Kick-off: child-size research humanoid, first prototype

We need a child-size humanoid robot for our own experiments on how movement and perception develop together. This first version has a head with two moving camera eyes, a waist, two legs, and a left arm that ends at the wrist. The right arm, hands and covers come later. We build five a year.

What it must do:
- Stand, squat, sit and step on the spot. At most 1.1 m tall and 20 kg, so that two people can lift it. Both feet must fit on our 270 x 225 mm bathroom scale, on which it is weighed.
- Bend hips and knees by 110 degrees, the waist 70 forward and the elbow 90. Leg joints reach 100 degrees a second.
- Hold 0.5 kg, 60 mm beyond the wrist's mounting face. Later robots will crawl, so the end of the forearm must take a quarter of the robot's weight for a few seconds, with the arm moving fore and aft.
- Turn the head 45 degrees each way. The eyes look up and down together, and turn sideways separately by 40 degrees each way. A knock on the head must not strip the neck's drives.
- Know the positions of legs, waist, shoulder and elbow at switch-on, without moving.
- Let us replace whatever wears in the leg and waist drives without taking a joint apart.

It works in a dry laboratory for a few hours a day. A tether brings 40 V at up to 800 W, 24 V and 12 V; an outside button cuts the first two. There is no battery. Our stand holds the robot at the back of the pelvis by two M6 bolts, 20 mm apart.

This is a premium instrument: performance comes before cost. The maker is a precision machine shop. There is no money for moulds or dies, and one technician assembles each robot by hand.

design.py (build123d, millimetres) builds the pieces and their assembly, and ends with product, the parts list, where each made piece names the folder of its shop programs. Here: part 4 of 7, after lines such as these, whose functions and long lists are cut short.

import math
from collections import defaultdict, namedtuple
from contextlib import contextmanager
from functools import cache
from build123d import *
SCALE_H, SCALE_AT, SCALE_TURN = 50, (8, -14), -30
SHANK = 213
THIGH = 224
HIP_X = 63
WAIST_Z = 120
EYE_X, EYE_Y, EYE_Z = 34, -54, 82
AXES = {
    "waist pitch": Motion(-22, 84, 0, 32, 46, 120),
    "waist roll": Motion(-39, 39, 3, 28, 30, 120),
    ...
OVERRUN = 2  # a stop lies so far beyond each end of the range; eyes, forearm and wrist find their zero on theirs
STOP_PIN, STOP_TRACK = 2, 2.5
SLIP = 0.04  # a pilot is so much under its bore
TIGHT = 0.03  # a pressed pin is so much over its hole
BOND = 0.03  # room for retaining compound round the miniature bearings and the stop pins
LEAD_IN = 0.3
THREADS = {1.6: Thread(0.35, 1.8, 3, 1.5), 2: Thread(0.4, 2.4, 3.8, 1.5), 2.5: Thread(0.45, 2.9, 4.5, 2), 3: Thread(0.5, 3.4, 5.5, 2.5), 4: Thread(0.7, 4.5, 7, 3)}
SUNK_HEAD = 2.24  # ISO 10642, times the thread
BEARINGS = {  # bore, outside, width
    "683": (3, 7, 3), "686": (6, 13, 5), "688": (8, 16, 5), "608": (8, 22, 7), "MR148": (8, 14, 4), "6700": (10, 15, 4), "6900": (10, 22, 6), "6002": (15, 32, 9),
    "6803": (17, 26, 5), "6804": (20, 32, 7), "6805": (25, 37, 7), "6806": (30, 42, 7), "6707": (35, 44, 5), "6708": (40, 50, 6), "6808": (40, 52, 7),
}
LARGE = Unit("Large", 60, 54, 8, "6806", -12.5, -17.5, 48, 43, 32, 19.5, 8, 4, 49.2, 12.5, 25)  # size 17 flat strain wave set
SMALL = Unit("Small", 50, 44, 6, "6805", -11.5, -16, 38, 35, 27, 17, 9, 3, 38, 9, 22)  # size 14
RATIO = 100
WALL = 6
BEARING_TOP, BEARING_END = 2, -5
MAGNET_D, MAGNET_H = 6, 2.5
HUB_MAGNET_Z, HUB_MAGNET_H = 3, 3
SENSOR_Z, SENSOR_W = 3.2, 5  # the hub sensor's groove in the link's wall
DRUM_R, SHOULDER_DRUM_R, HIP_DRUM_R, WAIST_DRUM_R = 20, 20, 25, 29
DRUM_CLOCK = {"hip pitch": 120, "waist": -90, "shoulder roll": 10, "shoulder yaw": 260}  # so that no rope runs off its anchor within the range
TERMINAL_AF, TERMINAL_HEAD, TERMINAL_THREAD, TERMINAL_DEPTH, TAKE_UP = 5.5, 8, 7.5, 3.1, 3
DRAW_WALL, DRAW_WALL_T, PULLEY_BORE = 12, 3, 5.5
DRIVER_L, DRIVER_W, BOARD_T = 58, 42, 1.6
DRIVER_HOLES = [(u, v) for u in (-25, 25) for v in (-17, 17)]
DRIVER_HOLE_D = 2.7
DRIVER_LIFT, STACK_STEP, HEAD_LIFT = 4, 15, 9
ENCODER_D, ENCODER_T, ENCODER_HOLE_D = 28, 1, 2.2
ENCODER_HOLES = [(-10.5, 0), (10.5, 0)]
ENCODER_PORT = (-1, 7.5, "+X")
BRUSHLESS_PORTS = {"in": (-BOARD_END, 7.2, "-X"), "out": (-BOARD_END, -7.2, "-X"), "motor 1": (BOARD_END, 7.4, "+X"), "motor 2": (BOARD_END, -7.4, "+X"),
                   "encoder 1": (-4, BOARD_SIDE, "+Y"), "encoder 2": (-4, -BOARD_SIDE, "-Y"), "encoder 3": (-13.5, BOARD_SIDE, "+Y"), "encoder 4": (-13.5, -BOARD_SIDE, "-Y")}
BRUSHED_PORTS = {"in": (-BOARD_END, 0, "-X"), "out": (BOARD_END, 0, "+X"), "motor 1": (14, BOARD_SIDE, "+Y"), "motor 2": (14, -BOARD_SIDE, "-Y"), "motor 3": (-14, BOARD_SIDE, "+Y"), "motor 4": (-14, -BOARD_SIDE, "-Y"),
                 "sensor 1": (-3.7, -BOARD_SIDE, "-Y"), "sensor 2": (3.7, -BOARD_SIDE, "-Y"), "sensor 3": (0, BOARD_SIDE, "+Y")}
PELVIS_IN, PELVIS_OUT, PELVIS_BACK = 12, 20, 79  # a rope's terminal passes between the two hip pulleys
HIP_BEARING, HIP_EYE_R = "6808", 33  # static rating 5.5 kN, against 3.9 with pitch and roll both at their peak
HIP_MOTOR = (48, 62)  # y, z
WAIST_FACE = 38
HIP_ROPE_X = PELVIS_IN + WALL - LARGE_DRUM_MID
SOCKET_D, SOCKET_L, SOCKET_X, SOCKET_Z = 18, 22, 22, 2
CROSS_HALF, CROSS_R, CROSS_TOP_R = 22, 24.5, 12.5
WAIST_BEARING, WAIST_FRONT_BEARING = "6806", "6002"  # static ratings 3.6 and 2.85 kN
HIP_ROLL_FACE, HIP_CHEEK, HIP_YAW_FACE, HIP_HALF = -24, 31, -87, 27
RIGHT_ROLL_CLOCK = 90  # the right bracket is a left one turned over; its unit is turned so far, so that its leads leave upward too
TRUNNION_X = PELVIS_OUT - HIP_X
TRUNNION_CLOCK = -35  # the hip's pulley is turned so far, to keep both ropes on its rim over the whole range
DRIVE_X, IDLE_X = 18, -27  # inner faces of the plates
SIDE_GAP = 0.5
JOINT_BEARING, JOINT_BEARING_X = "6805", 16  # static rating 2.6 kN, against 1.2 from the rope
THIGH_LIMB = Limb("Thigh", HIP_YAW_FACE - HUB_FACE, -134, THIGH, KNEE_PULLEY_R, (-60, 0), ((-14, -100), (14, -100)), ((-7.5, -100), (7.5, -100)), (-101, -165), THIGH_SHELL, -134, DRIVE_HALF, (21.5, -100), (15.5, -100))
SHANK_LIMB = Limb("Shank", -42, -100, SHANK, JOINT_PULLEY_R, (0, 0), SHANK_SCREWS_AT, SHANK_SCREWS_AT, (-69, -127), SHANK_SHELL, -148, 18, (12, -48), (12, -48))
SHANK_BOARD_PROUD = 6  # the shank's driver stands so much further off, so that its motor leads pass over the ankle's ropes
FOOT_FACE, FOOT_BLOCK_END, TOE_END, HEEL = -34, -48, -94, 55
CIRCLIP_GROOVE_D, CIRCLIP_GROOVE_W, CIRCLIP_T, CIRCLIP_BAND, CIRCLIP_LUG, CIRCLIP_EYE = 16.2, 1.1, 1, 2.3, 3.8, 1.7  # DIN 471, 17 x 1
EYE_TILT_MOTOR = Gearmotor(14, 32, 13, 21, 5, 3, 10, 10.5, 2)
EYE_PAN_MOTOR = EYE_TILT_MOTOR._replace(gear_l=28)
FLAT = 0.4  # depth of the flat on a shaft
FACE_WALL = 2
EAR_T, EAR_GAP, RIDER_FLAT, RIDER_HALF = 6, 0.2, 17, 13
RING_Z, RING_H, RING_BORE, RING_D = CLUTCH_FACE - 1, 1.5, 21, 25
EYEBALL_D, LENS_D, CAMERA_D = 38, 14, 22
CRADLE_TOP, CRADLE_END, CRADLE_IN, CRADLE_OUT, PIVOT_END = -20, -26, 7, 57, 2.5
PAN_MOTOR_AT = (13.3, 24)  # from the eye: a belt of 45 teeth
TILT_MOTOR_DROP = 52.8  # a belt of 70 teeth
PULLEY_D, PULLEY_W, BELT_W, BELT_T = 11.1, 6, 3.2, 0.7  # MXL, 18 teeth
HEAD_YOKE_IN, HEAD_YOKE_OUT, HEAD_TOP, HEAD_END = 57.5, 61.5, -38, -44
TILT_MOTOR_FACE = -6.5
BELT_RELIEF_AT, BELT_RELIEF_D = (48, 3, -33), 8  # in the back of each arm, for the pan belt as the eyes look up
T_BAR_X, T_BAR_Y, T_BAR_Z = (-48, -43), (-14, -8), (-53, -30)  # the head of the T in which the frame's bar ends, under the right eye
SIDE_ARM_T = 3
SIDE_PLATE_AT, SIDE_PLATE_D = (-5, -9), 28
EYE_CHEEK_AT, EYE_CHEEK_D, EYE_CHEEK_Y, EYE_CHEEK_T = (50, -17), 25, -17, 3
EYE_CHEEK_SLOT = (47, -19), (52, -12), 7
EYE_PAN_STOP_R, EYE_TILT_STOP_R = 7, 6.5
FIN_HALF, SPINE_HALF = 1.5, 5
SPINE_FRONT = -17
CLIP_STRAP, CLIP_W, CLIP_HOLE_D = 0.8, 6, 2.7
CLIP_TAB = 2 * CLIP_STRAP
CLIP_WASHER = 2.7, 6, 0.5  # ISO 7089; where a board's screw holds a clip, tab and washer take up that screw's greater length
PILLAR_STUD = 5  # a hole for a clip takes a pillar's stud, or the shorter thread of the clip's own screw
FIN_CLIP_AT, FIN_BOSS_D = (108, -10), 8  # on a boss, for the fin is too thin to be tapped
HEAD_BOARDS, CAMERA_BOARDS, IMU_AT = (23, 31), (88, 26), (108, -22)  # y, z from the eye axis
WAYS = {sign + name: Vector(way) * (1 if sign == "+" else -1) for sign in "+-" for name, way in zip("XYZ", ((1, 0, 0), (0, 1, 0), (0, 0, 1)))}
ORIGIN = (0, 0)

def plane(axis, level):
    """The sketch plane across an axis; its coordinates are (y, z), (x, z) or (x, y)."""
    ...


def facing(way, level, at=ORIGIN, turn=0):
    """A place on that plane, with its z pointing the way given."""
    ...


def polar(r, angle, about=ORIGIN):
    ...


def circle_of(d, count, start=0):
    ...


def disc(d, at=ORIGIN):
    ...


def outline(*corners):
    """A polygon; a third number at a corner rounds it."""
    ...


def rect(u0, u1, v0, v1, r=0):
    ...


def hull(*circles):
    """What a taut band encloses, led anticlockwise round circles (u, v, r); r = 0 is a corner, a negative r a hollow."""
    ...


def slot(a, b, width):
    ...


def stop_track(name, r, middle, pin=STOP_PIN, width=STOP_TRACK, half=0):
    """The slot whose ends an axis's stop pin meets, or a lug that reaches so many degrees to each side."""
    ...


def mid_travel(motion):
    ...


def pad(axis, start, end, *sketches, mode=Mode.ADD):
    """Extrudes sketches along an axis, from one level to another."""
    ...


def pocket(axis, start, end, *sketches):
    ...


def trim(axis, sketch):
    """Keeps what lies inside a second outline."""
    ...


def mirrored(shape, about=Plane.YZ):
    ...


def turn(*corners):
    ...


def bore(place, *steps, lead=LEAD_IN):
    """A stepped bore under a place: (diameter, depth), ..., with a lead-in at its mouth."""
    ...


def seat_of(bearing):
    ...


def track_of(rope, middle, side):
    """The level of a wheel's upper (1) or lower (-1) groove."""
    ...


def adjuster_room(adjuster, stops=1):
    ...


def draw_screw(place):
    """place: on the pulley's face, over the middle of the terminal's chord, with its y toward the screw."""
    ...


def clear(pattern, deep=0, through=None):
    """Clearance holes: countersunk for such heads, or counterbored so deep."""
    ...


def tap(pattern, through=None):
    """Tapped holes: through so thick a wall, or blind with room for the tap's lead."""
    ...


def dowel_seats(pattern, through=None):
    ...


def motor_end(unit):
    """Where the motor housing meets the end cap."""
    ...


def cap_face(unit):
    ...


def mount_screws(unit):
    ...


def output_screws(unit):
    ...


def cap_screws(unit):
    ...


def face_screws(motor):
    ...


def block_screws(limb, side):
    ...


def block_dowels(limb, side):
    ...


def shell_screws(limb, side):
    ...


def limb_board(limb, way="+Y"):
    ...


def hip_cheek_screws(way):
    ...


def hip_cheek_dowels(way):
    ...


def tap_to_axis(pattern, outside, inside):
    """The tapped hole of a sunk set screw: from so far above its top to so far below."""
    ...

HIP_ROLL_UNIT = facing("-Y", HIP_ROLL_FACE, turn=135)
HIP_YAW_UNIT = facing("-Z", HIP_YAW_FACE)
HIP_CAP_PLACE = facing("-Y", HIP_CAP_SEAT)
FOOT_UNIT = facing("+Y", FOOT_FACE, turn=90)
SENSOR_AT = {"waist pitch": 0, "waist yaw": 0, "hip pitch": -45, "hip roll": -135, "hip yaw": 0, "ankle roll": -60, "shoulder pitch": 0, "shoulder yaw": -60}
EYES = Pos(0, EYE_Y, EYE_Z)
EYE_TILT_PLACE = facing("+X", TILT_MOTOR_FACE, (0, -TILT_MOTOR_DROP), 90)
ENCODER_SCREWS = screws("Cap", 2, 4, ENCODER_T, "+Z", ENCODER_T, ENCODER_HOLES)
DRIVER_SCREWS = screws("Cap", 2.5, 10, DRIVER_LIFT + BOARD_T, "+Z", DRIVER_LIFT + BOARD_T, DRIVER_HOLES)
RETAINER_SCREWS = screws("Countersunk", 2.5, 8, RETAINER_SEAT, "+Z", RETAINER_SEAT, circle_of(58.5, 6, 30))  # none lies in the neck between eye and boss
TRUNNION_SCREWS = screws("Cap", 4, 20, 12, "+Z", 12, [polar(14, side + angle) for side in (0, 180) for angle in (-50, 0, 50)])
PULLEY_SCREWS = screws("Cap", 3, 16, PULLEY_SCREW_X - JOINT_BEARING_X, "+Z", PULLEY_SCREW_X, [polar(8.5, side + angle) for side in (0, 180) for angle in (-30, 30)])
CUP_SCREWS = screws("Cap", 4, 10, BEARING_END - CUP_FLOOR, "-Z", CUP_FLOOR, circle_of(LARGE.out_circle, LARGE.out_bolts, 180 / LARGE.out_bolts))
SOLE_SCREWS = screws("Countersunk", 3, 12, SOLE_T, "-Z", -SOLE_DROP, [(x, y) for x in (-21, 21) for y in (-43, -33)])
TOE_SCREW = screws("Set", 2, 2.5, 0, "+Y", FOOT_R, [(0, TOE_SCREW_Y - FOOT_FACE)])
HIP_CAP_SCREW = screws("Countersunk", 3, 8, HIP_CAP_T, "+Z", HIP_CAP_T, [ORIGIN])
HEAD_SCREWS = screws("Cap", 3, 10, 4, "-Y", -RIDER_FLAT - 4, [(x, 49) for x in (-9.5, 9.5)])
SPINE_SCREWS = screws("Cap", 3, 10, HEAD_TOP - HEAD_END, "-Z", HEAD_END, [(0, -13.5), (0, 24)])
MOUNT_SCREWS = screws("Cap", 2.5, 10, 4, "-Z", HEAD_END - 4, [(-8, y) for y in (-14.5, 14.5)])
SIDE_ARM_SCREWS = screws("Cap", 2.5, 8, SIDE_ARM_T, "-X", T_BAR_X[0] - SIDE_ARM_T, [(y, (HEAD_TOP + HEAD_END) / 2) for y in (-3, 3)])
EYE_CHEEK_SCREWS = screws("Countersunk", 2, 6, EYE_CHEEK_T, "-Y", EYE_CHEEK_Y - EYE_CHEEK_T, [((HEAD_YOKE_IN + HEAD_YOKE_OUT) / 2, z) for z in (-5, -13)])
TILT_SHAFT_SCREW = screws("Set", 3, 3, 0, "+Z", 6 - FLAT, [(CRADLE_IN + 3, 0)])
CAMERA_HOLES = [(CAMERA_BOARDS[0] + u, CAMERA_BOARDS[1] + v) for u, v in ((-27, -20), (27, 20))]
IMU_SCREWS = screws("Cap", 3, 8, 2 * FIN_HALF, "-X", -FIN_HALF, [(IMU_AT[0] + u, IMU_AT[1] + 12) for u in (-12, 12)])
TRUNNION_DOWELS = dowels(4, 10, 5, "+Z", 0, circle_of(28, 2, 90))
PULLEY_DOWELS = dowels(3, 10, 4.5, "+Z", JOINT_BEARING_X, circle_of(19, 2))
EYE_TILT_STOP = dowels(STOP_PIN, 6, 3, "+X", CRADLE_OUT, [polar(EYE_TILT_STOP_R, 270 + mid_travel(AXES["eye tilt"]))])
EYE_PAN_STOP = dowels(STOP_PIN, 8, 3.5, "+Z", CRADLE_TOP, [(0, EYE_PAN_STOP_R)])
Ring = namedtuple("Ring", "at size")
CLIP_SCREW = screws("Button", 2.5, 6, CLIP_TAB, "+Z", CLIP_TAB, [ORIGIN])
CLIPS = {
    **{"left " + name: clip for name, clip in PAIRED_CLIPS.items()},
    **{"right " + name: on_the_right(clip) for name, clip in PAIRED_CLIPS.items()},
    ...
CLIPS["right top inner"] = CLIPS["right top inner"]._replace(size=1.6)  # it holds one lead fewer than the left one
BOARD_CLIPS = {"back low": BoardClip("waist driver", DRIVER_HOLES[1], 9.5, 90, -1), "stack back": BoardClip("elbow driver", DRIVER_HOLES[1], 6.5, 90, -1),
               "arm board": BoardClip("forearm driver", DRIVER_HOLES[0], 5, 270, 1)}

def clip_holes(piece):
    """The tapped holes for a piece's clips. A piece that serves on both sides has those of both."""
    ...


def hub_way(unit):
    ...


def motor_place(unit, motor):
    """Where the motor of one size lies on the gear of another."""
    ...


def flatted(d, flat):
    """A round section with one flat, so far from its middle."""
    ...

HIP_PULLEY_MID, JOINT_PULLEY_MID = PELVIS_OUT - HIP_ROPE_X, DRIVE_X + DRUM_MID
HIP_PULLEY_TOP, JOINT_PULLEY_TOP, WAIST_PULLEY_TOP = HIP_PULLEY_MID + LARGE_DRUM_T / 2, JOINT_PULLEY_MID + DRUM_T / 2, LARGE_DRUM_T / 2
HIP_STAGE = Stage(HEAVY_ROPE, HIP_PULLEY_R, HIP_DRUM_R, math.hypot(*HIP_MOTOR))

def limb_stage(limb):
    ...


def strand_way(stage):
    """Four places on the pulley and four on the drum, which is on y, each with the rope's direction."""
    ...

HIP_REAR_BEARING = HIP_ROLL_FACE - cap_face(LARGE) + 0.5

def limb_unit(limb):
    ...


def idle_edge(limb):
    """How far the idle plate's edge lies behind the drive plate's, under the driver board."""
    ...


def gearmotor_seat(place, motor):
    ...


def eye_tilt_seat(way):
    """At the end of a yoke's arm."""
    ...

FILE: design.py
def belt_relief(side):
    x, y, z = BELT_RELIEF_AT
    pocket("Y", y, 6, disc(BELT_RELIEF_D, (side * x, z)))


@cache
def make_head_frame():
    """The bar under the eyes rises to a round side plate on the left, and ends in a T on the right."""
    back, inner, outer = -RIDER_FLAT - EYE_Y, HEAD_YOKE_IN, HEAD_YOKE_OUT
    (end, stem), (low, high) = T_BAR_X, T_BAR_Z
    with BuildPart() as part:
        pad("Y", -6, 6, outline((end, HEAD_END), (47, HEAD_END, 8), (outer, -29, 8), (outer, 0), (inner, 0), (inner, -26.5, 7), (46, HEAD_TOP, 7), (end, HEAD_TOP)))
        pad("Z", HEAD_END, HEAD_TOP, outline((-RIDER_HALF, back), (-RIDER_HALF, -18, 3), (RIDER_HALF, -18, 7), (RIDER_HALF, back)))
        pad("Z", HEAD_END, HEAD_TOP, rect(end, 0, T_BAR_Y[0], 0))
        pad("Y", *T_BAR_Y, outline((end, low), (stem, low), (stem, HEAD_END, 2.5), (0, HEAD_END), (0, HEAD_TOP), (stem, HEAD_TOP, 2.5), (stem, high), (end, high)))
        pad("X", inner, outer, Pos(SIDE_PLATE_AT) * Rot(0, 0, 180) * flatted(SIDE_PLATE_D, SIDE_PLATE_AT[0] - EYE_CHEEK_Y))
        pad("Y", back - HEAD_SCREWS.grip, back, rect(-RIDER_HALF, RIDER_HALF, HEAD_END, -28))
        pocket("Z", HEAD_END, HEAD_TOP, rect(-4, 4, -9, 9, 3.5))
        eye_tilt_seat("+X")
        belt_relief(1)
        clear(HEAD_SCREWS.moved(EYES.inverse()))
        clear(SPINE_SCREWS)
        tap(MOUNT_SCREWS, HEAD_TOP - HEAD_END)
        tap(SIDE_ARM_SCREWS)
        tap(EYE_CHEEK_SCREWS)
        clip_holes("Head frame")
    return part.part


@cache
def make_eye_side_arm():
    """Screwed to the end of the T, once the eyes' tilt bearings have lined it up."""
    inner, outer, foot = -HEAD_YOKE_IN, -HEAD_YOKE_OUT, T_BAR_X[0]
    with BuildPart() as part:
        pad("Y", -6, 6, outline((foot, HEAD_END), (foot - SIDE_ARM_T, HEAD_END), (foot - SIDE_ARM_T, HEAD_TOP + 0.5, 2), (outer, -28.5, 8), (outer, 0), (inner, 0), (inner, -26, 7), (foot, HEAD_TOP + 2.5)))
        eye_tilt_seat("-X")
        belt_relief(-1)
        clear(SIDE_ARM_SCREWS)
    return part.part


@cache
def make_eye_cheek():
    """Guards the left eye's cradle from the front."""
    front = EYE_CHEEK_Y - EYE_CHEEK_T
    with BuildPart() as part:
        pad("Y", front, EYE_CHEEK_Y, hull((*EYE_CHEEK_AT, EYE_CHEEK_D / 2), (EYE_CHEEK_AT[0] + EYE_CHEEK_D / 2 - 5, -4, 5)))
        pocket("Y", front, EYE_CHEEK_Y, slot(*EYE_CHEEK_SLOT))
        clear(EYE_CHEEK_SCREWS)
    return part.part


@cache
def make_eye_motor_mount():
    back, lug = TILT_MOTOR_FACE - 5, HEAD_END - MOUNT_SCREWS.grip
    side = [(9, -TILT_MOTOR_DROP - 9, 8), (9, lug, 2.5), (17.5, lug), (17.5, HEAD_END)]
    with BuildPart() as part:
        pad("X", back, TILT_MOTOR_FACE + FACE_WALL, outline(*side, *[(-c[0], *c[1:]) for c in side[::-1]]))
        bore(facing("-X", back, (0, -TILT_MOTOR_DROP)), (EYE_TILT_MOTOR.gear_d + 0.4, TILT_MOTOR_FACE - back))
        gearmotor_seat(EYE_TILT_PLACE, EYE_TILT_MOTOR)
        clear(MOUNT_SCREWS)
    return part.part


def head_board(way):
    return facing(way, WAYS[way].X * FIN_HALF, HEAD_BOARDS)


@cache
def make_head_spine():
    """The bar between the eyes, and the fin that carries the head's boards."""
    with BuildPart() as part:
        pad("X", -FIN_HALF, FIN_HALF, outline((SPINE_FRONT, 9), (SPINE_FRONT, HEAD_TOP), (-10, HEAD_TOP), (-10, 9, 4), (9, 9, 4), (20, -6, 7), (20, HEAD_TOP), (28, HEAD_TOP), (28, -6, 7), (43, 9, 4),
                                              (70, 9, 4), (92, -15, 3), (125, -15, 3), (125, 52, 4), (-7, 52, 4)))
        pad("X", -SPINE_HALF, SPINE_HALF, rect(SPINE_FRONT, -10, HEAD_TOP, 5), rect(20, 28, HEAD_TOP, 8))
        pad("X", -SPINE_HALF, -FIN_HALF, disc(FIN_BOSS_D, FIN_CLIP_AT))
        clear(DRIVER_SCREWS.moved(head_board("+X")), through=20)
        pocket("X", -FIN_HALF, FIN_HALF, *(disc(THREADS[2.5].clear, at) for at in CAMERA_HOLES))
        clear(IMU_SCREWS)
        tap(SPINE_SCREWS)
        clip_holes("Head spine")
    return part.part


def eye_motor_place(side):
    return facing("-Z", CRADLE_END + FACE_WALL, (side * (EYE_X + PAN_MOTOR_AT[0]), PAN_MOTOR_AT[1]))


@cache
def make_left_eye_cradle():
    motor = (EYE_X + PAN_MOTOR_AT[0], PAN_MOTOR_AT[1])
    with BuildPart() as part:
        pad("Y", -6, 6, outline((CRADLE_IN, 0), (CRADLE_IN, -13, 6), (21, CRADLE_END, 6), (48, CRADLE_END, 6), (CRADLE_OUT, -17, 6), (CRADLE_OUT, 0),
                                (CRADLE_OUT - 3, 0), (CRADLE_OUT - 3, CRADLE_TOP, 9), (CRADLE_IN + 6, CRADLE_TOP, 16), (CRADLE_IN + 6, 0)))
        pad("X", CRADLE_IN, CRADLE_IN + 6, disc(12))
        pad("X", CRADLE_OUT - 3, CRADLE_OUT, disc(12))
        pad("Z", CRADLE_END, CRADLE_TOP, hull((33, 11, 4), (29, 6, 0), (45, 6, 0), (49, 11, -4), (*motor, 9)))
        bore(facing("-Z", CRADLE_END, (EYE_X, 0)), (seat_of("683"), CRADLE_TOP - CRADLE_END))
        bore(facing("+Z", CRADLE_TOP, motor), (EYE_PAN_MOTOR.gear_d + 0.4, CRADLE_TOP - CRADLE_END - FACE_WALL))
        gearmotor_seat(eye_motor_place(1), EYE_PAN_MOTOR)
        bore(facing("-X", CRADLE_IN), (6, 6))
        bore(facing("+X", CRADLE_OUT), (PIVOT_END, 3))
        tap_to_axis(TILT_SHAFT_SCREW, 1, 4)
        dowel_seats(EYE_TILT_STOP, 3)
        dowel_seats(EYE_PAN_STOP.moved(Pos(EYE_X, 0)))
    return part.part


@cache
def make_right_eye_cradle():
    return mirrored(make_left_eye_cradle())


@cache
def make_eye_tilt_shaft():
    end = CRADLE_IN + 6
    with BuildPart() as part:
        turn((0, -end), (6 - SLIP, -end, LEAD_IN), (6 - SLIP, end, LEAD_IN), (0, end))
        pocket("Z", -end, end, rect(3 - FLAT, 4, -4, 4))
    return part.part


@cache
def make_eye_pivot(head):
    """Pressed into the cradle, and held in the side bearing by retaining compound. The right one has a long head, by which the tilt is zeroed."""
    with BuildPart() as part:
        turn((0, CRADLE_OUT - 3), (PIVOT_END + TIGHT / 2, CRADLE_OUT - 3, LEAD_IN), (PIVOT_END + TIGHT / 2, CRADLE_OUT), (3 - SLIP, CRADLE_OUT), (3 - SLIP, HEAD_YOKE_OUT),
             (4.2, HEAD_YOKE_OUT), (4.2, HEAD_YOKE_OUT + 0.5), (9, HEAD_YOKE_OUT + 0.5), (9, HEAD_YOKE_OUT + head, 0.5), (0, HEAD_YOKE_OUT + head))
    return part.part


EYE_PULLEY_Z = CRADLE_END - 1 - PULLEY_W / 2
EYE_SHAFT_TOP = -12.5


@cache
def make_eye_shaft():
    end = EYE_PULLEY_Z - PULLEY_W / 2
    with BuildPart() as part:
        turn((0, end), (3 - BOND, end, 0.2), (3 - BOND, EYE_SHAFT_TOP, 0.2), (0, EYE_SHAFT_TOP))
        for low, high in ((end, end + PULLEY_W), (CRADLE_TOP + 1, EYE_SHAFT_TOP)):
            pocket("Z", low, high, rect(1.5 - FLAT, 2, -2, 2))
    return part.part


@cache
def make_eyeball():
    r = EYEBALL_D / 2
    with BuildPart() as part:
        Sphere(r, rotation=(90, 0, 0))
        bore(facing("+Y", r), (CAMERA_D + 0.3, r + 2), (LENS_D + 0.3, EYEBALL_D), lead=0)
        pocket("Z", -r, EYE_SHAFT_TOP, flatted(3.2, 1.6 - FLAT))
        pocket("Z", -r, -15, stop_track("eye pan", EYE_PAN_STOP_R, 90))
    return part.part


# ================================================================ boards
@cache
def make_driver_board(brushless):
    """The brushless driver's power sockets have a peg each."""
    with BuildPart() as part:
        pad("Z", 0, BOARD_T, rect(-DRIVER_L / 2, DRIVER_L / 2, -DRIVER_W / 2, DRIVER_W / 2))
        with Locations(*DRIVER_HOLES):
            Hole(DRIVER_HOLE_D / 2)
        if brushless:
            with Locations(*[(x - WAYS[way].X * 4.75, y) for x, y, way in BRUSHLESS_PORTS.values() if way[1] == "X"]):
                Hole(1.5)
    return part.part


@cache
def make_encoder_board():
    with BuildPart() as part:
        pad("Z", 0, ENCODER_T, disc(ENCODER_D))
        with Locations(*ENCODER_HOLES):
            Hole(ENCODER_HOLE_D / 2)
    return part.part


# ================================================================ bought pieces
def hexagon(across_flats):
    return outline(*circle_of(across_flats / math.cos(math.radians(30)), 6))


@cache
def make_screw(kind, d, length):
    thread = THREADS[d]
    head = {"Cap": [(d, 0), (thread.head, 0), (thread.head, d, d / 10), (0, d)],
            "Countersunk": [(d, (1 - SUNK_HEAD) * d / 2), (SUNK_HEAD * d, 0), (0, 0)],
            "Button": [(d, 0), (1.9 * d, 0), (1.9 * d, 0.1 * d), (1.6 * d, 0.28 * d), (0.9 * d, 0.55 * d), (0, 0.55 * d)],
            "Set": [(d, 0), (0, 0)]}[kind]
    key = {"Cap": thread.key, "Set": d / 2}.get(kind, round(0.65 * d, 1))
    with BuildPart() as part:
        turn((0, -length), (d, -length, 0.12 * d), *head)
        pocket("Z", head[-1][1] - 0.45 * d, head[-1][1], hexagon(key))
    return part.part


@cache
def make_tube(inside, outside, length):
    """A spacer, a magnet or a bearing's ring."""
    with BuildPart() as part:
        turn((inside, 0), (outside, 0), (outside, length), (inside, length))
    return part.part


@cache
def make_circlip():
    r = CIRCLIP_GROOVE_D / 2
    eyes = [polar(r + CIRCLIP_LUG / 2 - 0.2, angle) for angle in (-18, 18)]
    with BuildPart() as part:
        pad("Z", 0, CIRCLIP_T, disc(2 * (r + CIRCLIP_BAND) - 1, (-0.5, 0)) - rect(0, 2 * r, eyes[0][1], eyes[1][1]))
        pad("Z", 0, CIRCLIP_T, *(disc(CIRCLIP_LUG, at) for at in eyes))
        pocket("Z", 0, CIRCLIP_T, disc(CIRCLIP_GROOVE_D), *(disc(CIRCLIP_EYE, at) for at in eyes))
    return part.part


def make_ring(bearing, inner):
    inside, outside, width = BEARINGS[bearing]
    split = inside + 0.32 * (outside - inside)
    return make_tube(inside, split, width) if inner else make_tube(split + 0.4, outside, width)


@cache
def make_standoff(length):
    with BuildPart() as part:
        pad("Z", 0, length, hexagon(4.5))
        pad("Z", -PILLAR_STUD, 0, disc(2.5))
        pocket("Z", length - 7, length, disc(2.5))
    return part.part


def clip_ring(size):
    """The middle of a clip's ring, from the foot of its screw: x and z."""
    return CLIP_W / 2 + CLIP_STRAP + size / 2, CLIP_STRAP + size / 2


@cache
def make_cable_clip(size):
    """Closed on a bundle of that diameter. Its two tabs are drawn as one"""
    ring = clip_ring(size)
    with BuildPart() as part:
        pad("Y", -CLIP_W / 2, CLIP_W / 2, disc(size + 2 * CLIP_STRAP, ring), rect(-CLIP_W / 2, ring[0], 0, CLIP_TAB))
        pocket("Y", -CLIP_W / 2, CLIP_W / 2, disc(size, ring))
        pocket("Z", 0, CLIP_TAB, disc(CLIP_HOLE_D))
    return part.part


@cache
def make_nut(d, across_flats, height):
    with BuildPart() as part:
        pad("Z", 0, height, hexagon(across_flats))
        Hole(d / 2)
    return part.part


@cache
def make_neck_sensor():
    with BuildPart() as part:
        pad("Z", FACE_WALL, RING_Z - 0.5, rect(-2.5, 2.5, -13.6, -10.8))
    return part.part


@cache
def make_hub_sensor():
    with BuildPart() as part:
        pad("Z", SENSOR_Z, WALL - 0.2, rect(0, SENSOR_W, 0.1 - SENSOR_W / 2, SENSOR_W / 2 - 0.1))
    return part.part


def make_hub_magnet(unit):
    flange = BEARINGS[unit.bearing][0] + 3
    return make_tube(flange + 0.1, flange + 4, HUB_MAGNET_H)


@cache
def make_terminal(rope):
    """Its thread opens at z = 0; one rope is swaged in its barrel."""
    end, head, corners = -TERMINAL_HEAD - rope.stop_l, -TERMINAL_HEAD, 2 * TERMINAL_DEPTH - 0.1
    with BuildPart() as part:
        turn((0, head), (rope.d, head), (rope.d, end), (rope.stop_d, end, LEAD_IN), (rope.stop_d, head), (corners, head), (corners, 0, 1), (3, 0), (3, -TERMINAL_THREAD), (0, -TERMINAL_THREAD))
        trim("Z", hexagon(TERMINAL_AF))
    return part.part


@cache
def make_adjuster(adjuster):
    """Sleeve, the screw's head with its tommy holes left out, and the rope's stop; the sleeve bears at z = 0."""
    rope, neck = adjuster.rope, adjuster.sleeve + adjuster.travel / 4
    head, body = neck + adjuster.head, 1.2 * adjuster.af
    with BuildPart() as part:
        turn((rope.d, 0), (body, 0, 0.2 * adjuster.af), (body, adjuster.sleeve), (adjuster.af - 1, adjuster.sleeve), (adjuster.af - 1, neck), (adjuster.af - 0.2, neck), (adjuster.af - 0.2, head),
             (rope.stop_d, head), (rope.stop_d, head + rope.stop_l), (rope.d, head + rope.stop_l))
        trim("Z", hexagon(adjuster.af))
    return part.part


@cache
def make_disc_spring(module):
    """DIN 2093 B 16, pressed from its free height of 1.05."""
    with BuildPart() as part:
        turn((16, 0), (16, 0.6), (9, module.spring), (8.2, module.spring), (8.2, module.spring - 0.6), (15.2, 0))
    return part.part


@cache
def make_gearmotor(motor):
    end = -motor.gear_l - motor.motor_l
    with BuildPart() as part:
        turn((0, end), (motor.motor_d - 0.1, end, 0.5), (motor.motor_d - 0.1, -motor.gear_l), (motor.gear_d, -motor.gear_l), (motor.gear_d, 0), (motor.pilot - SLIP, 0),
             (motor.pilot - SLIP, 1.5), (motor.shaft + SLIP, 1.5), (motor.shaft + SLIP, -6), (0, -6))
        tap(face_screws(motor), 4)
    return part.part


@cache
def make_gearmotor_shaft(motor):
    with BuildPart() as part:
        pad("Z", -6, motor.shaft_l, disc(motor.shaft - 0.02))
        pocket("Z", 2.5, motor.shaft_l, rect(motor.shaft / 2 - FLAT, 3, -3, 3))
    return part.part


@cache
def make_timing_pulley(shaft):
    half, land = PULLEY_W / 2, BELT_W / 2 + 0.4
    with BuildPart() as part:
        turn((0, -half), (13, -half), (13, -land), (PULLEY_D, -land), (PULLEY_D, land), (13, land), (13, half), (0, half))
        pocket("Z", -half, half, flatted(shaft + 0.02, shaft / 2 - FLAT + 0.01))
    return part.part


@cache
def make_timing_belt(centres):
    with BuildPart() as part:
        pad("Z", -BELT_W / 2, BELT_W / 2, slot(ORIGIN, (centres, 0), PULLEY_D + 2 * BELT_T))
        pocket("Z", -BELT_W / 2, BELT_W / 2, slot(ORIGIN, (centres, 0), PULLEY_D))
    return part.part


@cache
def make_camera_head():
    with BuildPart() as part:
        turn((0, -10), (CAMERA_D, -10), (CAMERA_D, 2), (LENS_D, 2), (LENS_D, 18, 0.5), (9, 18), (7, 17), (0, 17))
    return part.part

@cache
def make_camera_board():
    y, z = CAMERA_BOARDS
    with BuildPart() as part:
        pad("X", -BOARD_T / 2, BOARD_T / 2, rect(y - 31, y + 31, z - 23, z + 23, 2))
        pad("X", -2.8, 2.8, rect(y - 9, y + 9, z - 9, z + 9))
        pocket("X", -1, 1, *(disc(DRIVER_HOLE_D, at) for at in CAMERA_HOLES))
    return part.part


@cache
def make_inertial_unit():
    y, z = IMU_AT
    with BuildPart() as part:
        pad("X", FIN_HALF, FIN_HALF + 21, rect(y - 24, y + 24, z - 19, z + 19, 4))
        tap(IMU_SCREWS, 7)
    return part.part


@cache
def make_tether_socket():
    with BuildPart() as part:
        turn((0, -SOCKET_L), (SOCKET_D, -SOCKET_L), (SOCKET_D, 0), (22, 0), (22, 2), (14, 2), (14, -13), (0, -13))
    return part.part


@cache
def make_bathroom_scale():
    with BuildPart() as part:
        pad("Z", 16, SCALE_H, rect(-134, 134, -112, 112, 28))
        fillet(part.edges().group_by(Axis.Z)[-1], 9)
        pad("Z", 0, 16, rect(-128, 128, -106, 106, 24))
        pocket("Y", -107, -98, slot((-12, 9), (12, 9), 8))
    return part.part


# ================================================================ putting it together
places, bodies = defaultdict(list), defaultdict(list)
joins, joints, end_stops, couples, drives, order, cables, tools = [], [], [], [], [], [], [], []
benches, links, sockets, clipped = [order], {}, {}, {}


class Link(namedtuple("Link", "body frame")):
    """A place on a body."""

    def __mul__(self, place):
        return Link(self.body, self.frame * place)

    def on(self, other):
        return Link(other.body, self.frame)

    def point(self, *at):
        return [round(v, 3) for v in (self.frame * Pos(*at)).position]

    def way(self, way):
        return [round(v, 6) for v in (self.frame * Pos(WAYS.get(way, way))).position - self.frame.position]


def put(piece, at, way="+Z", travel=60, **fastened):
    """Adds a copy and its step. way: where it comes from; "with" joins the step before, "wound" laces it in place."""
    places[piece].append(at.frame)
    copy = f"{piece}-{len(places[piece])}"
    bodies[at.body].append(copy)
    if way == "with":
        benches[-1][-1]["put"].append(copy)
    elif way == "wound":
        benches[-1].append({"put": [copy], "in_place": "wound"})
    else:
        benches[-1].append({"put": [copy], **({"from": at.way(way), "travel": travel} if benches[-1] else {})})
    joins.extend([copy, other, how] for how, other in fastened.items())
    return copy


@contextmanager
def bench(name, at, way, travel=90):
    """What is built aside, and then goes in as one."""
    benches.append([])
    yield
    steps = benches.pop()
    order.append({"group": name, "steps": steps})
    benches[-1].append({"put": ["@" + name], **({"from": at.way(way), "travel": travel} if any("put" in step for step in benches[-1]) else {})})


def put_all(piece, link, seats, travel=30):
    return [put(piece, link * seat, "with" if k else "+Z", travel) for k, seat in enumerate(seats)]


def fasten(link, pattern, beside=None, locked=False):
    """All screws get thread lock; short ones, and those that are locked, are bought with it. beside: the side from which they are brought over their holes."""
    lock = ", thread lock" if locked or pattern.kind == "Set" or pattern.kind == "Cap" and 0 < pattern.grip <= pattern.size / 2 else ""
    copies = put_all(f"{pattern.kind} screw M{pattern.size}x{pattern.length}{lock}", link, pattern.seats, pattern.length + 5)
    if beside:
        step = benches[-1][-1]
        step["path"] = [list(Vector(step.pop("from")) * step.pop("travel")), list(Vector(link.way(beside)) * 90)]
    return copies


def press(*pairs):
    joins.extend([a, b, "press"] for a, b in pairs)


def bond(*pairs):
    joins.extend([a, b, "glue"] for a, b in pairs)


def dowel(link, pattern, *into, travel=15):
    """Presses dowels into one piece, or each into its own. A stop pin is bonded."""
    pins = put_all(f"Dowel {pattern.d}x{pattern.length}", link, [seat * Pos(0, 0, -pattern.depth) for seat in pattern.seats], travel)
    (bond if pattern.d == STOP_PIN else press)(*zip(pins, into * len(pins)))
    return pins[0]


def terminal(piece, at):
    """A heavy rope's tensioner, with a third of its take-up used."""
    put(piece, at * facing("+Y", DRAW_WALL - TAKE_UP * 2 / 3, (0, -TERMINAL_DEPTH), 90), "-X", 10)
    keeper = put("Retaining washer", at * facing("-Y", DRAW_WALL, (0, -TERMINAL_DEPTH)), "+Y", 10)
    press((keeper, *fasten(at, draw_screw(Pos()), "+Z")))


def adjuster(kind, link, end, wheel, stops=1, axis="Z"):
    """A light rope's tensioner, kept in its pocket by retaining compound."""
    middle = link * plane(axis, end.level).location * Rot(0, 0, end.angle)
    at = middle * facing("+Y" if end.sense > 0 else "-Y", -end.sense * adjuster_room(kind, stops) / 2, (end.offset, 0), 90)
    outward = Vector(link.way("+" + axis)) * (end.face - end.level)
    put(kind.name, at, "+X" if outward.dot(Vector(at.way("+X"))) > 0 else "-X", 8, glue=wheel)


def bearing(size, at, shaft, way="+Z", seat=None, on=None, how="press"):
    """Both rings: the outer on at's body, fixed in seat; the inner on the shaft's body. "glue" is retaining compound."""
    outer = put(f"Bearing {size} outer ring", at, way, 12, **({how: seat} if seat else {}))
    return put(f"Bearing {size} inner ring", at.on(shaft), "with", **({how: on} if on else {})), outer


def hinge(name, at, axis, body=None, motion=None):
    """A joint at that place, and the link that it moves. With no motion it turns all round."""
    joints.append({"name": name, "type": "hinge", "on": at.body, "moves": body or name, "at": at.point(0, 0, 0), "axis": at.way(axis)})
    if motion:
        joints[-1]["range"] = [motion.low - motion.stands, motion.high - motion.stands]
    links[body or name] = Link(body or name, at.frame * Location((0, 0, 0), WAYS[axis], motion.stands if motion else 0))
    return links[body or name]


def motion_of(name):
    return AXES[name.removeprefix("left ").removeprefix("right ")]


def axis(name, at, way, body):
    return hinge(name, at, way, body, motion_of(name))


def joint_of(name):
    return next(joint for joint in joints if joint["name"] == name)


def sign_of(name, link, way):
    """1 if a joint's axis points that way of a link, -1 if against it."""
    return round(Vector(joint_of(name)["axis"]).dot(Vector(link.way(way))))


def stopped(name, pin, track):
    ends = joint_of(name)["range"]
    ends[:] = ends[0] - OVERRUN, ends[1] + OVERRUN
    end_stops.extend({"joint": name, "at": end, "between": [pin, track]} for end in ends)


def drive(name, by, shares=None):
    motion = motion_of(name)
    drives.append({"joint": name, "by": by, "rated": motion.rated, "peak": motion.peak, "speed": motion.speed, "brake": False, **({"with": shares} if shares else {})})


def encoder(name, at):
    x, y, out = ENCODER_PORT
    put("Encoder board", at, travel=15)
    fasten(at, ENCODER_SCREWS)
    sockets[name] = at * Pos(x, y, ENCODER_T + 1.5) * facing(out, 0)


def hub_sensor(name, unit, at, wall):
    """Beside the ring magnet of a unit's hub; at's x runs along the groove in the wall."""
    at *= Pos(hub_way(unit) / 2, 0)
    put("Hub angle sensor", at, travel=10, glue=wall)
    sockets[name + " sensor"] = at * facing("+X", SENSOR_W, (0, (SENSOR_Z + WALL) / 2))


def board(name, piece, at, way="+Z", travel=60):
    put(piece, at, way, travel)
    for port, (x, y, out) in (BRUSHED_PORTS if "Brushed" in piece else BRUSHLESS_PORTS).items():
        sockets[f"{name} {port}"] = at * Pos(x, y, BOARD_T + 1.5) * facing(out, 0)


def magnet(at, shaft):
    put("Encoder magnet", at * Pos(0, 0, -MAGNET_H), travel=10, glue=shaft)


def plain_output(name, unit, at, hub):
    """Flexspline, bearing and hub; the driven piece's screws will clamp them. The hub is pressed in aside, with an anvil under the inner ring."""
    with bench(name + " flexspline", at, "+Z"):
        flexspline = put(unit.name + " flexspline", hub)
        put(unit.name + " nut ring", hub, "-Z", glue=flexspline)
    with bench(name + " output", at, "+Z"):
        inner, _ = bearing(unit.bearing, at * Pos(0, 0, BEARING_END), hub, seat=put(unit.name + " bearing housing", at))
        flange = put(unit.name + " output hub", hub, press=inner)
    return flexspline, flange


def shoulder_output(name, unit, at, hub):
    with bench(name + " output", at, "+Z"):
        inner, _ = bearing(unit.bearing, at * Pos(0, 0, BEARING_END), hub, seat=put(unit.name + " bearing housing", at))
        shaft, flexspline = put("Shoulder shaft", hub, press=inner), put(unit.name + " flexspline", hub, "-Z")
        fasten(hub, CUP_SCREWS)
    return flexspline, shaft


def drive_unit(name, unit, at, hub, turns=None, shares=None, sense=1, sensor=None, output=plain_output, motor=None):
    """Builds a unit and bolts it to its wall.

    turns: the joint of its hub, if that isn't the axis itself. sensor: the wall, and the angle of its groove. motor: its size, if that isn't the gear's.
    """
    motor, rotor = motor or unit, hinge(name + " rotor", at, "+Z")
    size, case, spindle = motor.name, at * motor_place(unit, motor), rotor * motor_place(unit, motor)
    with bench(name + " unit", at, "-Z"):
        housing = put((size if motor is unit else "Waist") + " motor housing", at)
        front, _ = bearing("MR148", at * Pos(0, 0, unit.ring_end - 6.5), rotor, "-Z", housing)
        stator = put(size + " stator", case, "-Z", glue=housing)
        with bench(name + " rotor", at, "-Z"):
            shaft = put(size + " rotor shaft", spindle, press=front)
            magnets = put(size + " rotor", spindle, "-Z", glue=shaft)
            magnet(spindle * facing("-Z", cap_face(motor) - 0.4), shaft)
        _, rear = bearing("MR148", case * Pos(0, 0, cap_face(motor)), rotor, "-Z", on=shaft)
        put(size + " end cap", case, "-Z", press=rear)
        fasten(case, cap_screws(motor))
        encoder(name + " motor encoder", case * facing("-Z", cap_face(motor) - 1))
        wave = put(unit.name + " wave generator", rotor, glue=shaft)
        put(unit.name + " circular spline", at)
        flexspline, flange = output(name, unit, at, hub)
        if sensor:
            put(unit.name + " hub magnet", hub * Pos(0, 0, HUB_MAGNET_Z), travel=70, glue=flange)
    fasten(at, mount_screws(unit))
    if sensor:
        hub_sensor(name, unit, at * Rot(0, 0, sensor[1]), sensor[0])
    couples.append({"follows": name + " rotor", "drive": turns or name, "ratio": -RATIO * sign_of(turns or name, at, "+Z") * sense, "between": [wave, flexspline], "unit": True})
    drive(name, [stator, magnets], shares)
    sockets[name + " motor"] = case * facing("+X", motor.stator / 2 - 2, (0, motor_end(motor) + 3))
    return hub


def winch(name, unit, at, piece, clocked, shares=None, sensor=None, fit=put):
    """A unit with a rope drum on its hub."""
    hub = drive_unit(name, unit, at, hinge(name + " drum", at * Rot(0, 0, clocked), "+Z"), name + " drum", shares, sensor=sensor)
    wheel = fit(piece, hub)
    fasten(hub, output_screws(unit))
    return wheel


def laced(follows, leads, wheel, pulley, rope):
    couples.append({"follows": follows, "drive": leads, "between": [wheel, pulley], "belt": rope})


def rope_pair(name, piece, stage, at, hand=1):
    """A heavy rope in each groove, one for each direction, whose ends move with the wheels. at: the middle of the pulley, with its y toward the drum."""
    moved_by = [joint_of(name)["moves"], *[at.body] * 6, name + " drum"]
    for turned in (0, 180):
        strand = at * Rot(0, turned, 0) * Pos(0, 0, track_of(stage.rope, 0, hand))
        put(piece, strand, "wound")
        through = [[body, strand.point(*point, 0), strand.way((*way, 0))] for body, (point, way) in zip(moved_by, strand_way(stage))]
        cables.append({"d": stage.rope.d, "finish": "blackened steel", "through": through})
    couples.append({"follows": name + " drum", "drive": name, "ratio": sign_of(name, at, "+Z") * stage.pulley_r / stage.drum_r, "cable": True})


def belted(name, belt, at, way, pulley, wheel):
    """A toothed belt is slipped over both its pulleys, and the three go on together. pulley and wheel: the piece and its place."""
    with bench(name + " belt", at, way, 20):
        loop = put(belt, at)
        pulley, wheel = put(*pulley, travel=10), put(*wheel, travel=10)
    laced(name + " pulley", name, wheel, pulley, loop)
    return pulley, wheel


def crossed(follows, leads, rope, meets):
    """An opposed pair of ropes that cross at right angles from one wheel to the next, each where its own steps meet."""
    for sense, meet in zip((1, -1), meets):
        here, wheels, through = Vector(meet.point(0, 0, 0)), [], []
        for joint in map(joint_of, (follows, leads)):
            about, arm = Vector(joint["axis"]), here - Vector(joint["at"])
            wheels.append((joint["moves"], about, arm - about * arm.dot(about)))
        first, second = (about.cross(arm) for _, about, arm in wheels)
        ratio = second.dot(first) / first.dot(first)
        for (body, about, arm), turning, wraps in zip(wheels, (sense, sense * math.copysign(1, ratio)), ((-40, -20, 0), (20, 40))):
            for wrap in wraps:
                spoke = arm.rotate(Axis((0, 0, 0), about), wrap * turning)
                through.append([body if abs(wrap) == 40 else meet.body, list(here - arm + spoke), list(about.cross(spoke).normalized() * turning)])
        cables.append({"d": rope.d, "finish": "steel", "through": through})
    couples.append({"follows": follows, "drive": leads, "ratio": round(ratio, 3), "cable": True})


def gearmotor(name, piece, motor, at, output, shares=None):
    case, shaft = put(piece, at, "-Z", 70), put(piece + " shaft", output, "with")
    fasten(at, face_screws(motor))
    drive(name, [case, shaft], shares)
    sockets[name + " motor"] = at * facing("-Z", -motor.gear_l - motor.motor_l)
    return shaft


def put_clip(name, at, size, run):
    """Notes the middle of the ring too, with z along the cables."""
    put(f"Cable clip {size:g}", at, travel=15)
    clipped[name] = Ring(at * facing("+Y" if run > 0 else "-Y", 0, clip_ring(size)), size)


def fit_clips(link=None, piece=None):
    """The clips of a piece whose screws no key reaches later, or else all that are still missing."""
    for name, clip in CLIPS.items():
        if name not in clipped and (link is None or (clip.link, clip.piece) == (link.body, piece)):
            foot = links[clip.link] * clip.seat
            if clip.lift:
                put(f"Standoff M2.5x{clip.lift}", foot, travel=15)
            put_clip(name, foot * Pos(0, 0, clip.lift), clip.size, clip.run)
            fasten(foot * Pos(0, 0, clip.lift), CLIP_SCREW, locked=True)


def fasten_board(name, at, pattern):
    """A board's screws. One that holds a cable clip as well is the next size longer."""
    bare = list(pattern.seats)
    for tag, clip in BOARD_CLIPS.items():
        for seat in pattern.seats:
            if clip.board == name and math.dist(tuple(seat.position)[:2], clip.hole) < 1:
                bare.remove(seat)
                put_clip(tag, at * seat * Rot(0, 0, clip.turn), clip.size, clip.run)
                put("Washer M2.5", at * seat * Pos(0, 0, CLIP_TAB), travel=15)
                fasten(at, pattern._replace(length=pattern.length + 2, seats=[seat * Pos(0, 0, CLIP_TAB + CLIP_WASHER[2])]))
    fasten(at, pattern._replace(seats=bare))


def driver(name, at, piece, lower):
    """A driver board on four spacers. lower: how much further down those at its +x and -x ends reach."""
    for side, more in zip((1, -1), lower):
        put_all(f"Spacer M2.5x{DRIVER_LIFT + more:g}", at, [Pos(u, v, -more) for u, v in DRIVER_HOLES if u * side > 0])
    board(name, piece, at * Pos(0, 0, DRIVER_LIFT))
    for side, more in zip((1, -1), lower):
        fasten_board(name, at, DRIVER_SCREWS._replace(length=DRIVER_SCREWS.length + round(more), seats=[s for s in DRIVER_SCREWS.seats if s.position.X * side > 0]))


def limb(kind, name, upper, lower, card, turned, block, fit_block, piece="Brushless driver board"):
    """Thigh, shank or upper arm, from the block above it to the joint at its end. A left limb is a right one turned round."""
    flip, motion = Rot(0, 0, 180 * turned), motion_of(name)
    top, joint = upper * flip, lower * flip
    sign, middle = sign_of(name, top, "+X"), mid_travel(motion)
    hand = -1 if name == "right ankle pitch" else 1
    drum_piece, pulley_piece = ("Right ankle drum", "Right ankle pulley") if hand < 0 else ("Drum", "Knee pulley" if kind is THIGH_LIMB else "Joint pulley")
    for side in (1, -1):
        dowel(top, block_dowels(kind, side), block)
    plate = put(kind.name + " drive plate", top, "+X", 20)
    fasten(top, block_screws(kind, 1))
    leads = (120 if turned else 60) * (1 if kind is SHANK_LIMB else -1)
    winch(name, SMALL, top * limb_unit(kind) * Rot(0, 0, leads), drum_piece, round(sign * (motion.stands - middle) * kind.pulley / DRUM_R) - 90 - leads)
    inner, _ = bearing(JOINT_BEARING, top * facing("+X", JOINT_BEARING_X, (0, -kind.length)), lower, "-Z", plate)
    pulley_at = joint * facing("+X", 0, turn=kind.clocks[turned])
    with bench(name + " block", top, "-X"):
        held = fit_block()
        dowel(pulley_at, PULLEY_DOWELS, held)
        pin_at = joint * facing("-X", IDLE_X + SIDE_GAP)
        pin = put("Pivot pin", pin_at, press=held)
        magnet(pin_at * Pos(0, 0, SIDE_GAP + 5.4), pin)
        _, outer = bearing("688", (pin_at * Pos(0, 0, SIDE_GAP)).on(upper), lower, on=pin)
    put(pulley_piece, pulley_at, press=inner)
    fasten(pulley_at, PULLEY_SCREWS)
    terminal("Rope terminal", pulley_at * Pos(0, 0, JOINT_PULLEY_TOP))
    rope_pair(name, kind.name + " rope", limb_stage(kind), top * facing("+X", JOINT_PULLEY_MID, (0, -kind.length)), hand)
    put(kind.name + " idle plate", top, "-X", press=outer)
    fasten(top, block_screws(kind, -1))
    encoder(name + " encoder", top * facing("-X", IDLE_X - WALL, (0, -kind.length), 180 * turned))
    proud = SHANK_BOARD_PROUD if kind is SHANK_LIMB else 0
    driver(card, top * limb_board(kind, "-Y" if turned else "+Y") * Pos(0, 0, proud), piece, (proud, proud + idle_edge(kind)))
    put_all("Spacer M3x9", top, [facing("+X", DRIVE_X + WALL, (0, z)) for z in kind.shell_screws])
    put(kind.name + " shell", upper, "-Y")
    fasten(top, shell_screws(kind, 1))
    fasten(top, shell_screws(kind, -1))
    return held


def fit_leg(side, yoke):
    """From the hip's yaw plate to the sole."""
    left = side == "left"
    flip = Rot(0, 0, 180 * left)
    thigh = axis(side + " hip yaw", yoke, "+Z" if left else "-Z", side + " thigh")
    shank = axis(side + " knee", thigh * Pos(0, 0, -THIGH), "-X", side + " shank")
    ankle = axis(side + " ankle pitch", shank * Pos(0, 0, -SHANK), "+X", side + " ankle")
    foot = axis(side + " ankle roll", ankle, "-Y" if left else "+Y", side + " foot")

    def fit_foot():
        sensor = put("Foot block", foot), SENSOR_AT["ankle roll"]
        hub = drive_unit(side + " ankle roll", SMALL, foot * FOOT_UNIT, ankle * facing("+Y", FOOT_FACE, turn=180 * left), sense=-1, sensor=sensor)
        cross = put("Ankle cross", ankle * Rot(0, 180 * left, 0), "+Y")
        fasten(hub, output_screws(SMALL))
        put("Toe cap", foot * FOOT_UNIT, "-Z")
        fasten(foot * FOOT_UNIT, TOE_SCREW)
        put("Sole", foot, "-Z")
        fasten(foot, SOLE_SCREWS)
        return cross

    outward = yoke * Rot(0, 0, 180 * (not left))
    plate = put("Hip yaw plate", outward)
    for way in ("+Y", "-Y"):
        dowel(yoke, hip_cheek_dowels(way), plate)
    hub = drive_unit(side + " hip yaw", LARGE, outward * HIP_YAW_UNIT, thigh * HIP_YAW_UNIT, sensor=(plate, SENSOR_AT["hip yaw"]))
    block = put("Thigh block", thigh * flip, "-Z")
    stopped(side + " hip yaw", plate, block)
    fasten(hub, output_screws(LARGE))
    knee = limb(THIGH_LIMB, side + " knee", thigh, shank, side + " thigh driver", left, block, lambda: put("Knee block", shank * flip))
    limb(SHANK_LIMB, side + " ankle pitch", shank, ankle, side + " shank driver", left, knee, fit_foot)


def fit_side(side, pelvis, cross):
    """One half of the pelvis, with its two units and its leg."""
    s, out, inward = (1, "+X", "-X") if side == "left" else (-1, "-X", "+X")
    hip = axis(side + " hip pitch", pelvis * Pos(s * HIP_X, 0, 0), "-X", side + " hip")
    yoke = axis(side + " hip roll", hip, "-Y" if s > 0 else "+Y", side + " hip yoke")
    bracket = hip * Rot(0, 90 - 90 * s, 0)
    half = put(side.capitalize() + " pelvis half", pelvis)
    inner, _ = bearing(HIP_BEARING, pelvis * facing(out, s * (PELVIS_OUT - BEARINGS[HIP_BEARING][2])), hip, seat=half)
    put("Hip retainer", pelvis * facing(out, s * PELVIS_OUT))
    fasten(pelvis * facing(out, s * PELVIS_OUT), RETAINER_SCREWS)
    trunnion = bracket * facing("-X", TRUNNION_X, turn=TRUNNION_CLOCK + 90 + 90 * s)
    put("Hip pulley", trunnion, press=inner)
    with bench(side + " hip bracket", bracket, "+X", 60):
        wall = put("Hip bracket", bracket)
        dowel(trunnion, TRUNNION_DOWELS, wall)
        fit_clips(hip, "Hip bracket")
    fasten(trunnion, TRUNNION_SCREWS)
    terminal("Heavy rope terminal", trunnion * Pos(0, 0, HIP_PULLEY_TOP))
    clock = 0 if s > 0 else RIGHT_ROLL_CLOCK
    hub = drive_unit(side + " hip roll", LARGE, bracket * HIP_ROLL_UNIT * Rot(0, 0, clock), yoke * facing("-Y", HIP_ROLL_FACE), sensor=(wall, SENSOR_AT["hip roll"] - clock))
    put("Hip front cheek", yoke, "-Y")
    fasten(hub, output_screws(LARGE))
    put("Hip cap", yoke * HIP_CAP_PLACE, travel=20)
    fasten(yoke * HIP_CAP_PLACE, HIP_CAP_SCREW)
    with bench(side + " leg", yoke, "+Y", 120):
        fit_leg(side, yoke)
    fasten(yoke, hip_cheek_screws("-Y"))
    cap = next(copy for copy in bodies[hip.body] if "end cap" in copy)
    _, outer = bearing("6707", yoke * facing("+Y", HIP_REAR_BEARING), hip, on=cap)
    put("Hip rear cheek", yoke, "+Y", press=outer)
    fasten(yoke, hip_cheek_screws("+Y"))
    winch(side + " hip pitch", LARGE, pelvis * facing(inward, s * (PELVIS_IN + WALL), HIP_MOTOR, -45 * s), "Hip drum", s * DRUM_CLOCK["hip pitch"], sensor=(half, s * SENSOR_AT["hip pitch"]))
    lean = s * math.degrees(math.atan2(*HIP_MOTOR))
    rope_pair(side + " hip pitch", "Hip rope", HIP_STAGE, pelvis * facing(inward, s * HIP_ROPE_X, turn=90 + 90 * s + lean))
    own, other = ("waist pitch", "waist roll")[::s]

    def fit_drum(piece, at):
        with bench(own + " drum", at, "+Z", 60):
            bearing(WAIST_BEARING, at.on(cross) * Pos(0, 0, WAIST_FACE - CROSS_HALF), at, on=put(piece, at))

    winch(own, LARGE, pelvis * facing(inward, s * WAIST_FACE, (0, WAIST_Z)), "Waist drum" if s > 0 else "Right waist drum", s * DRUM_CLOCK["waist"], other, (half, SENSOR_AT[own]) if own in SENSOR_AT else None, fit_drum)
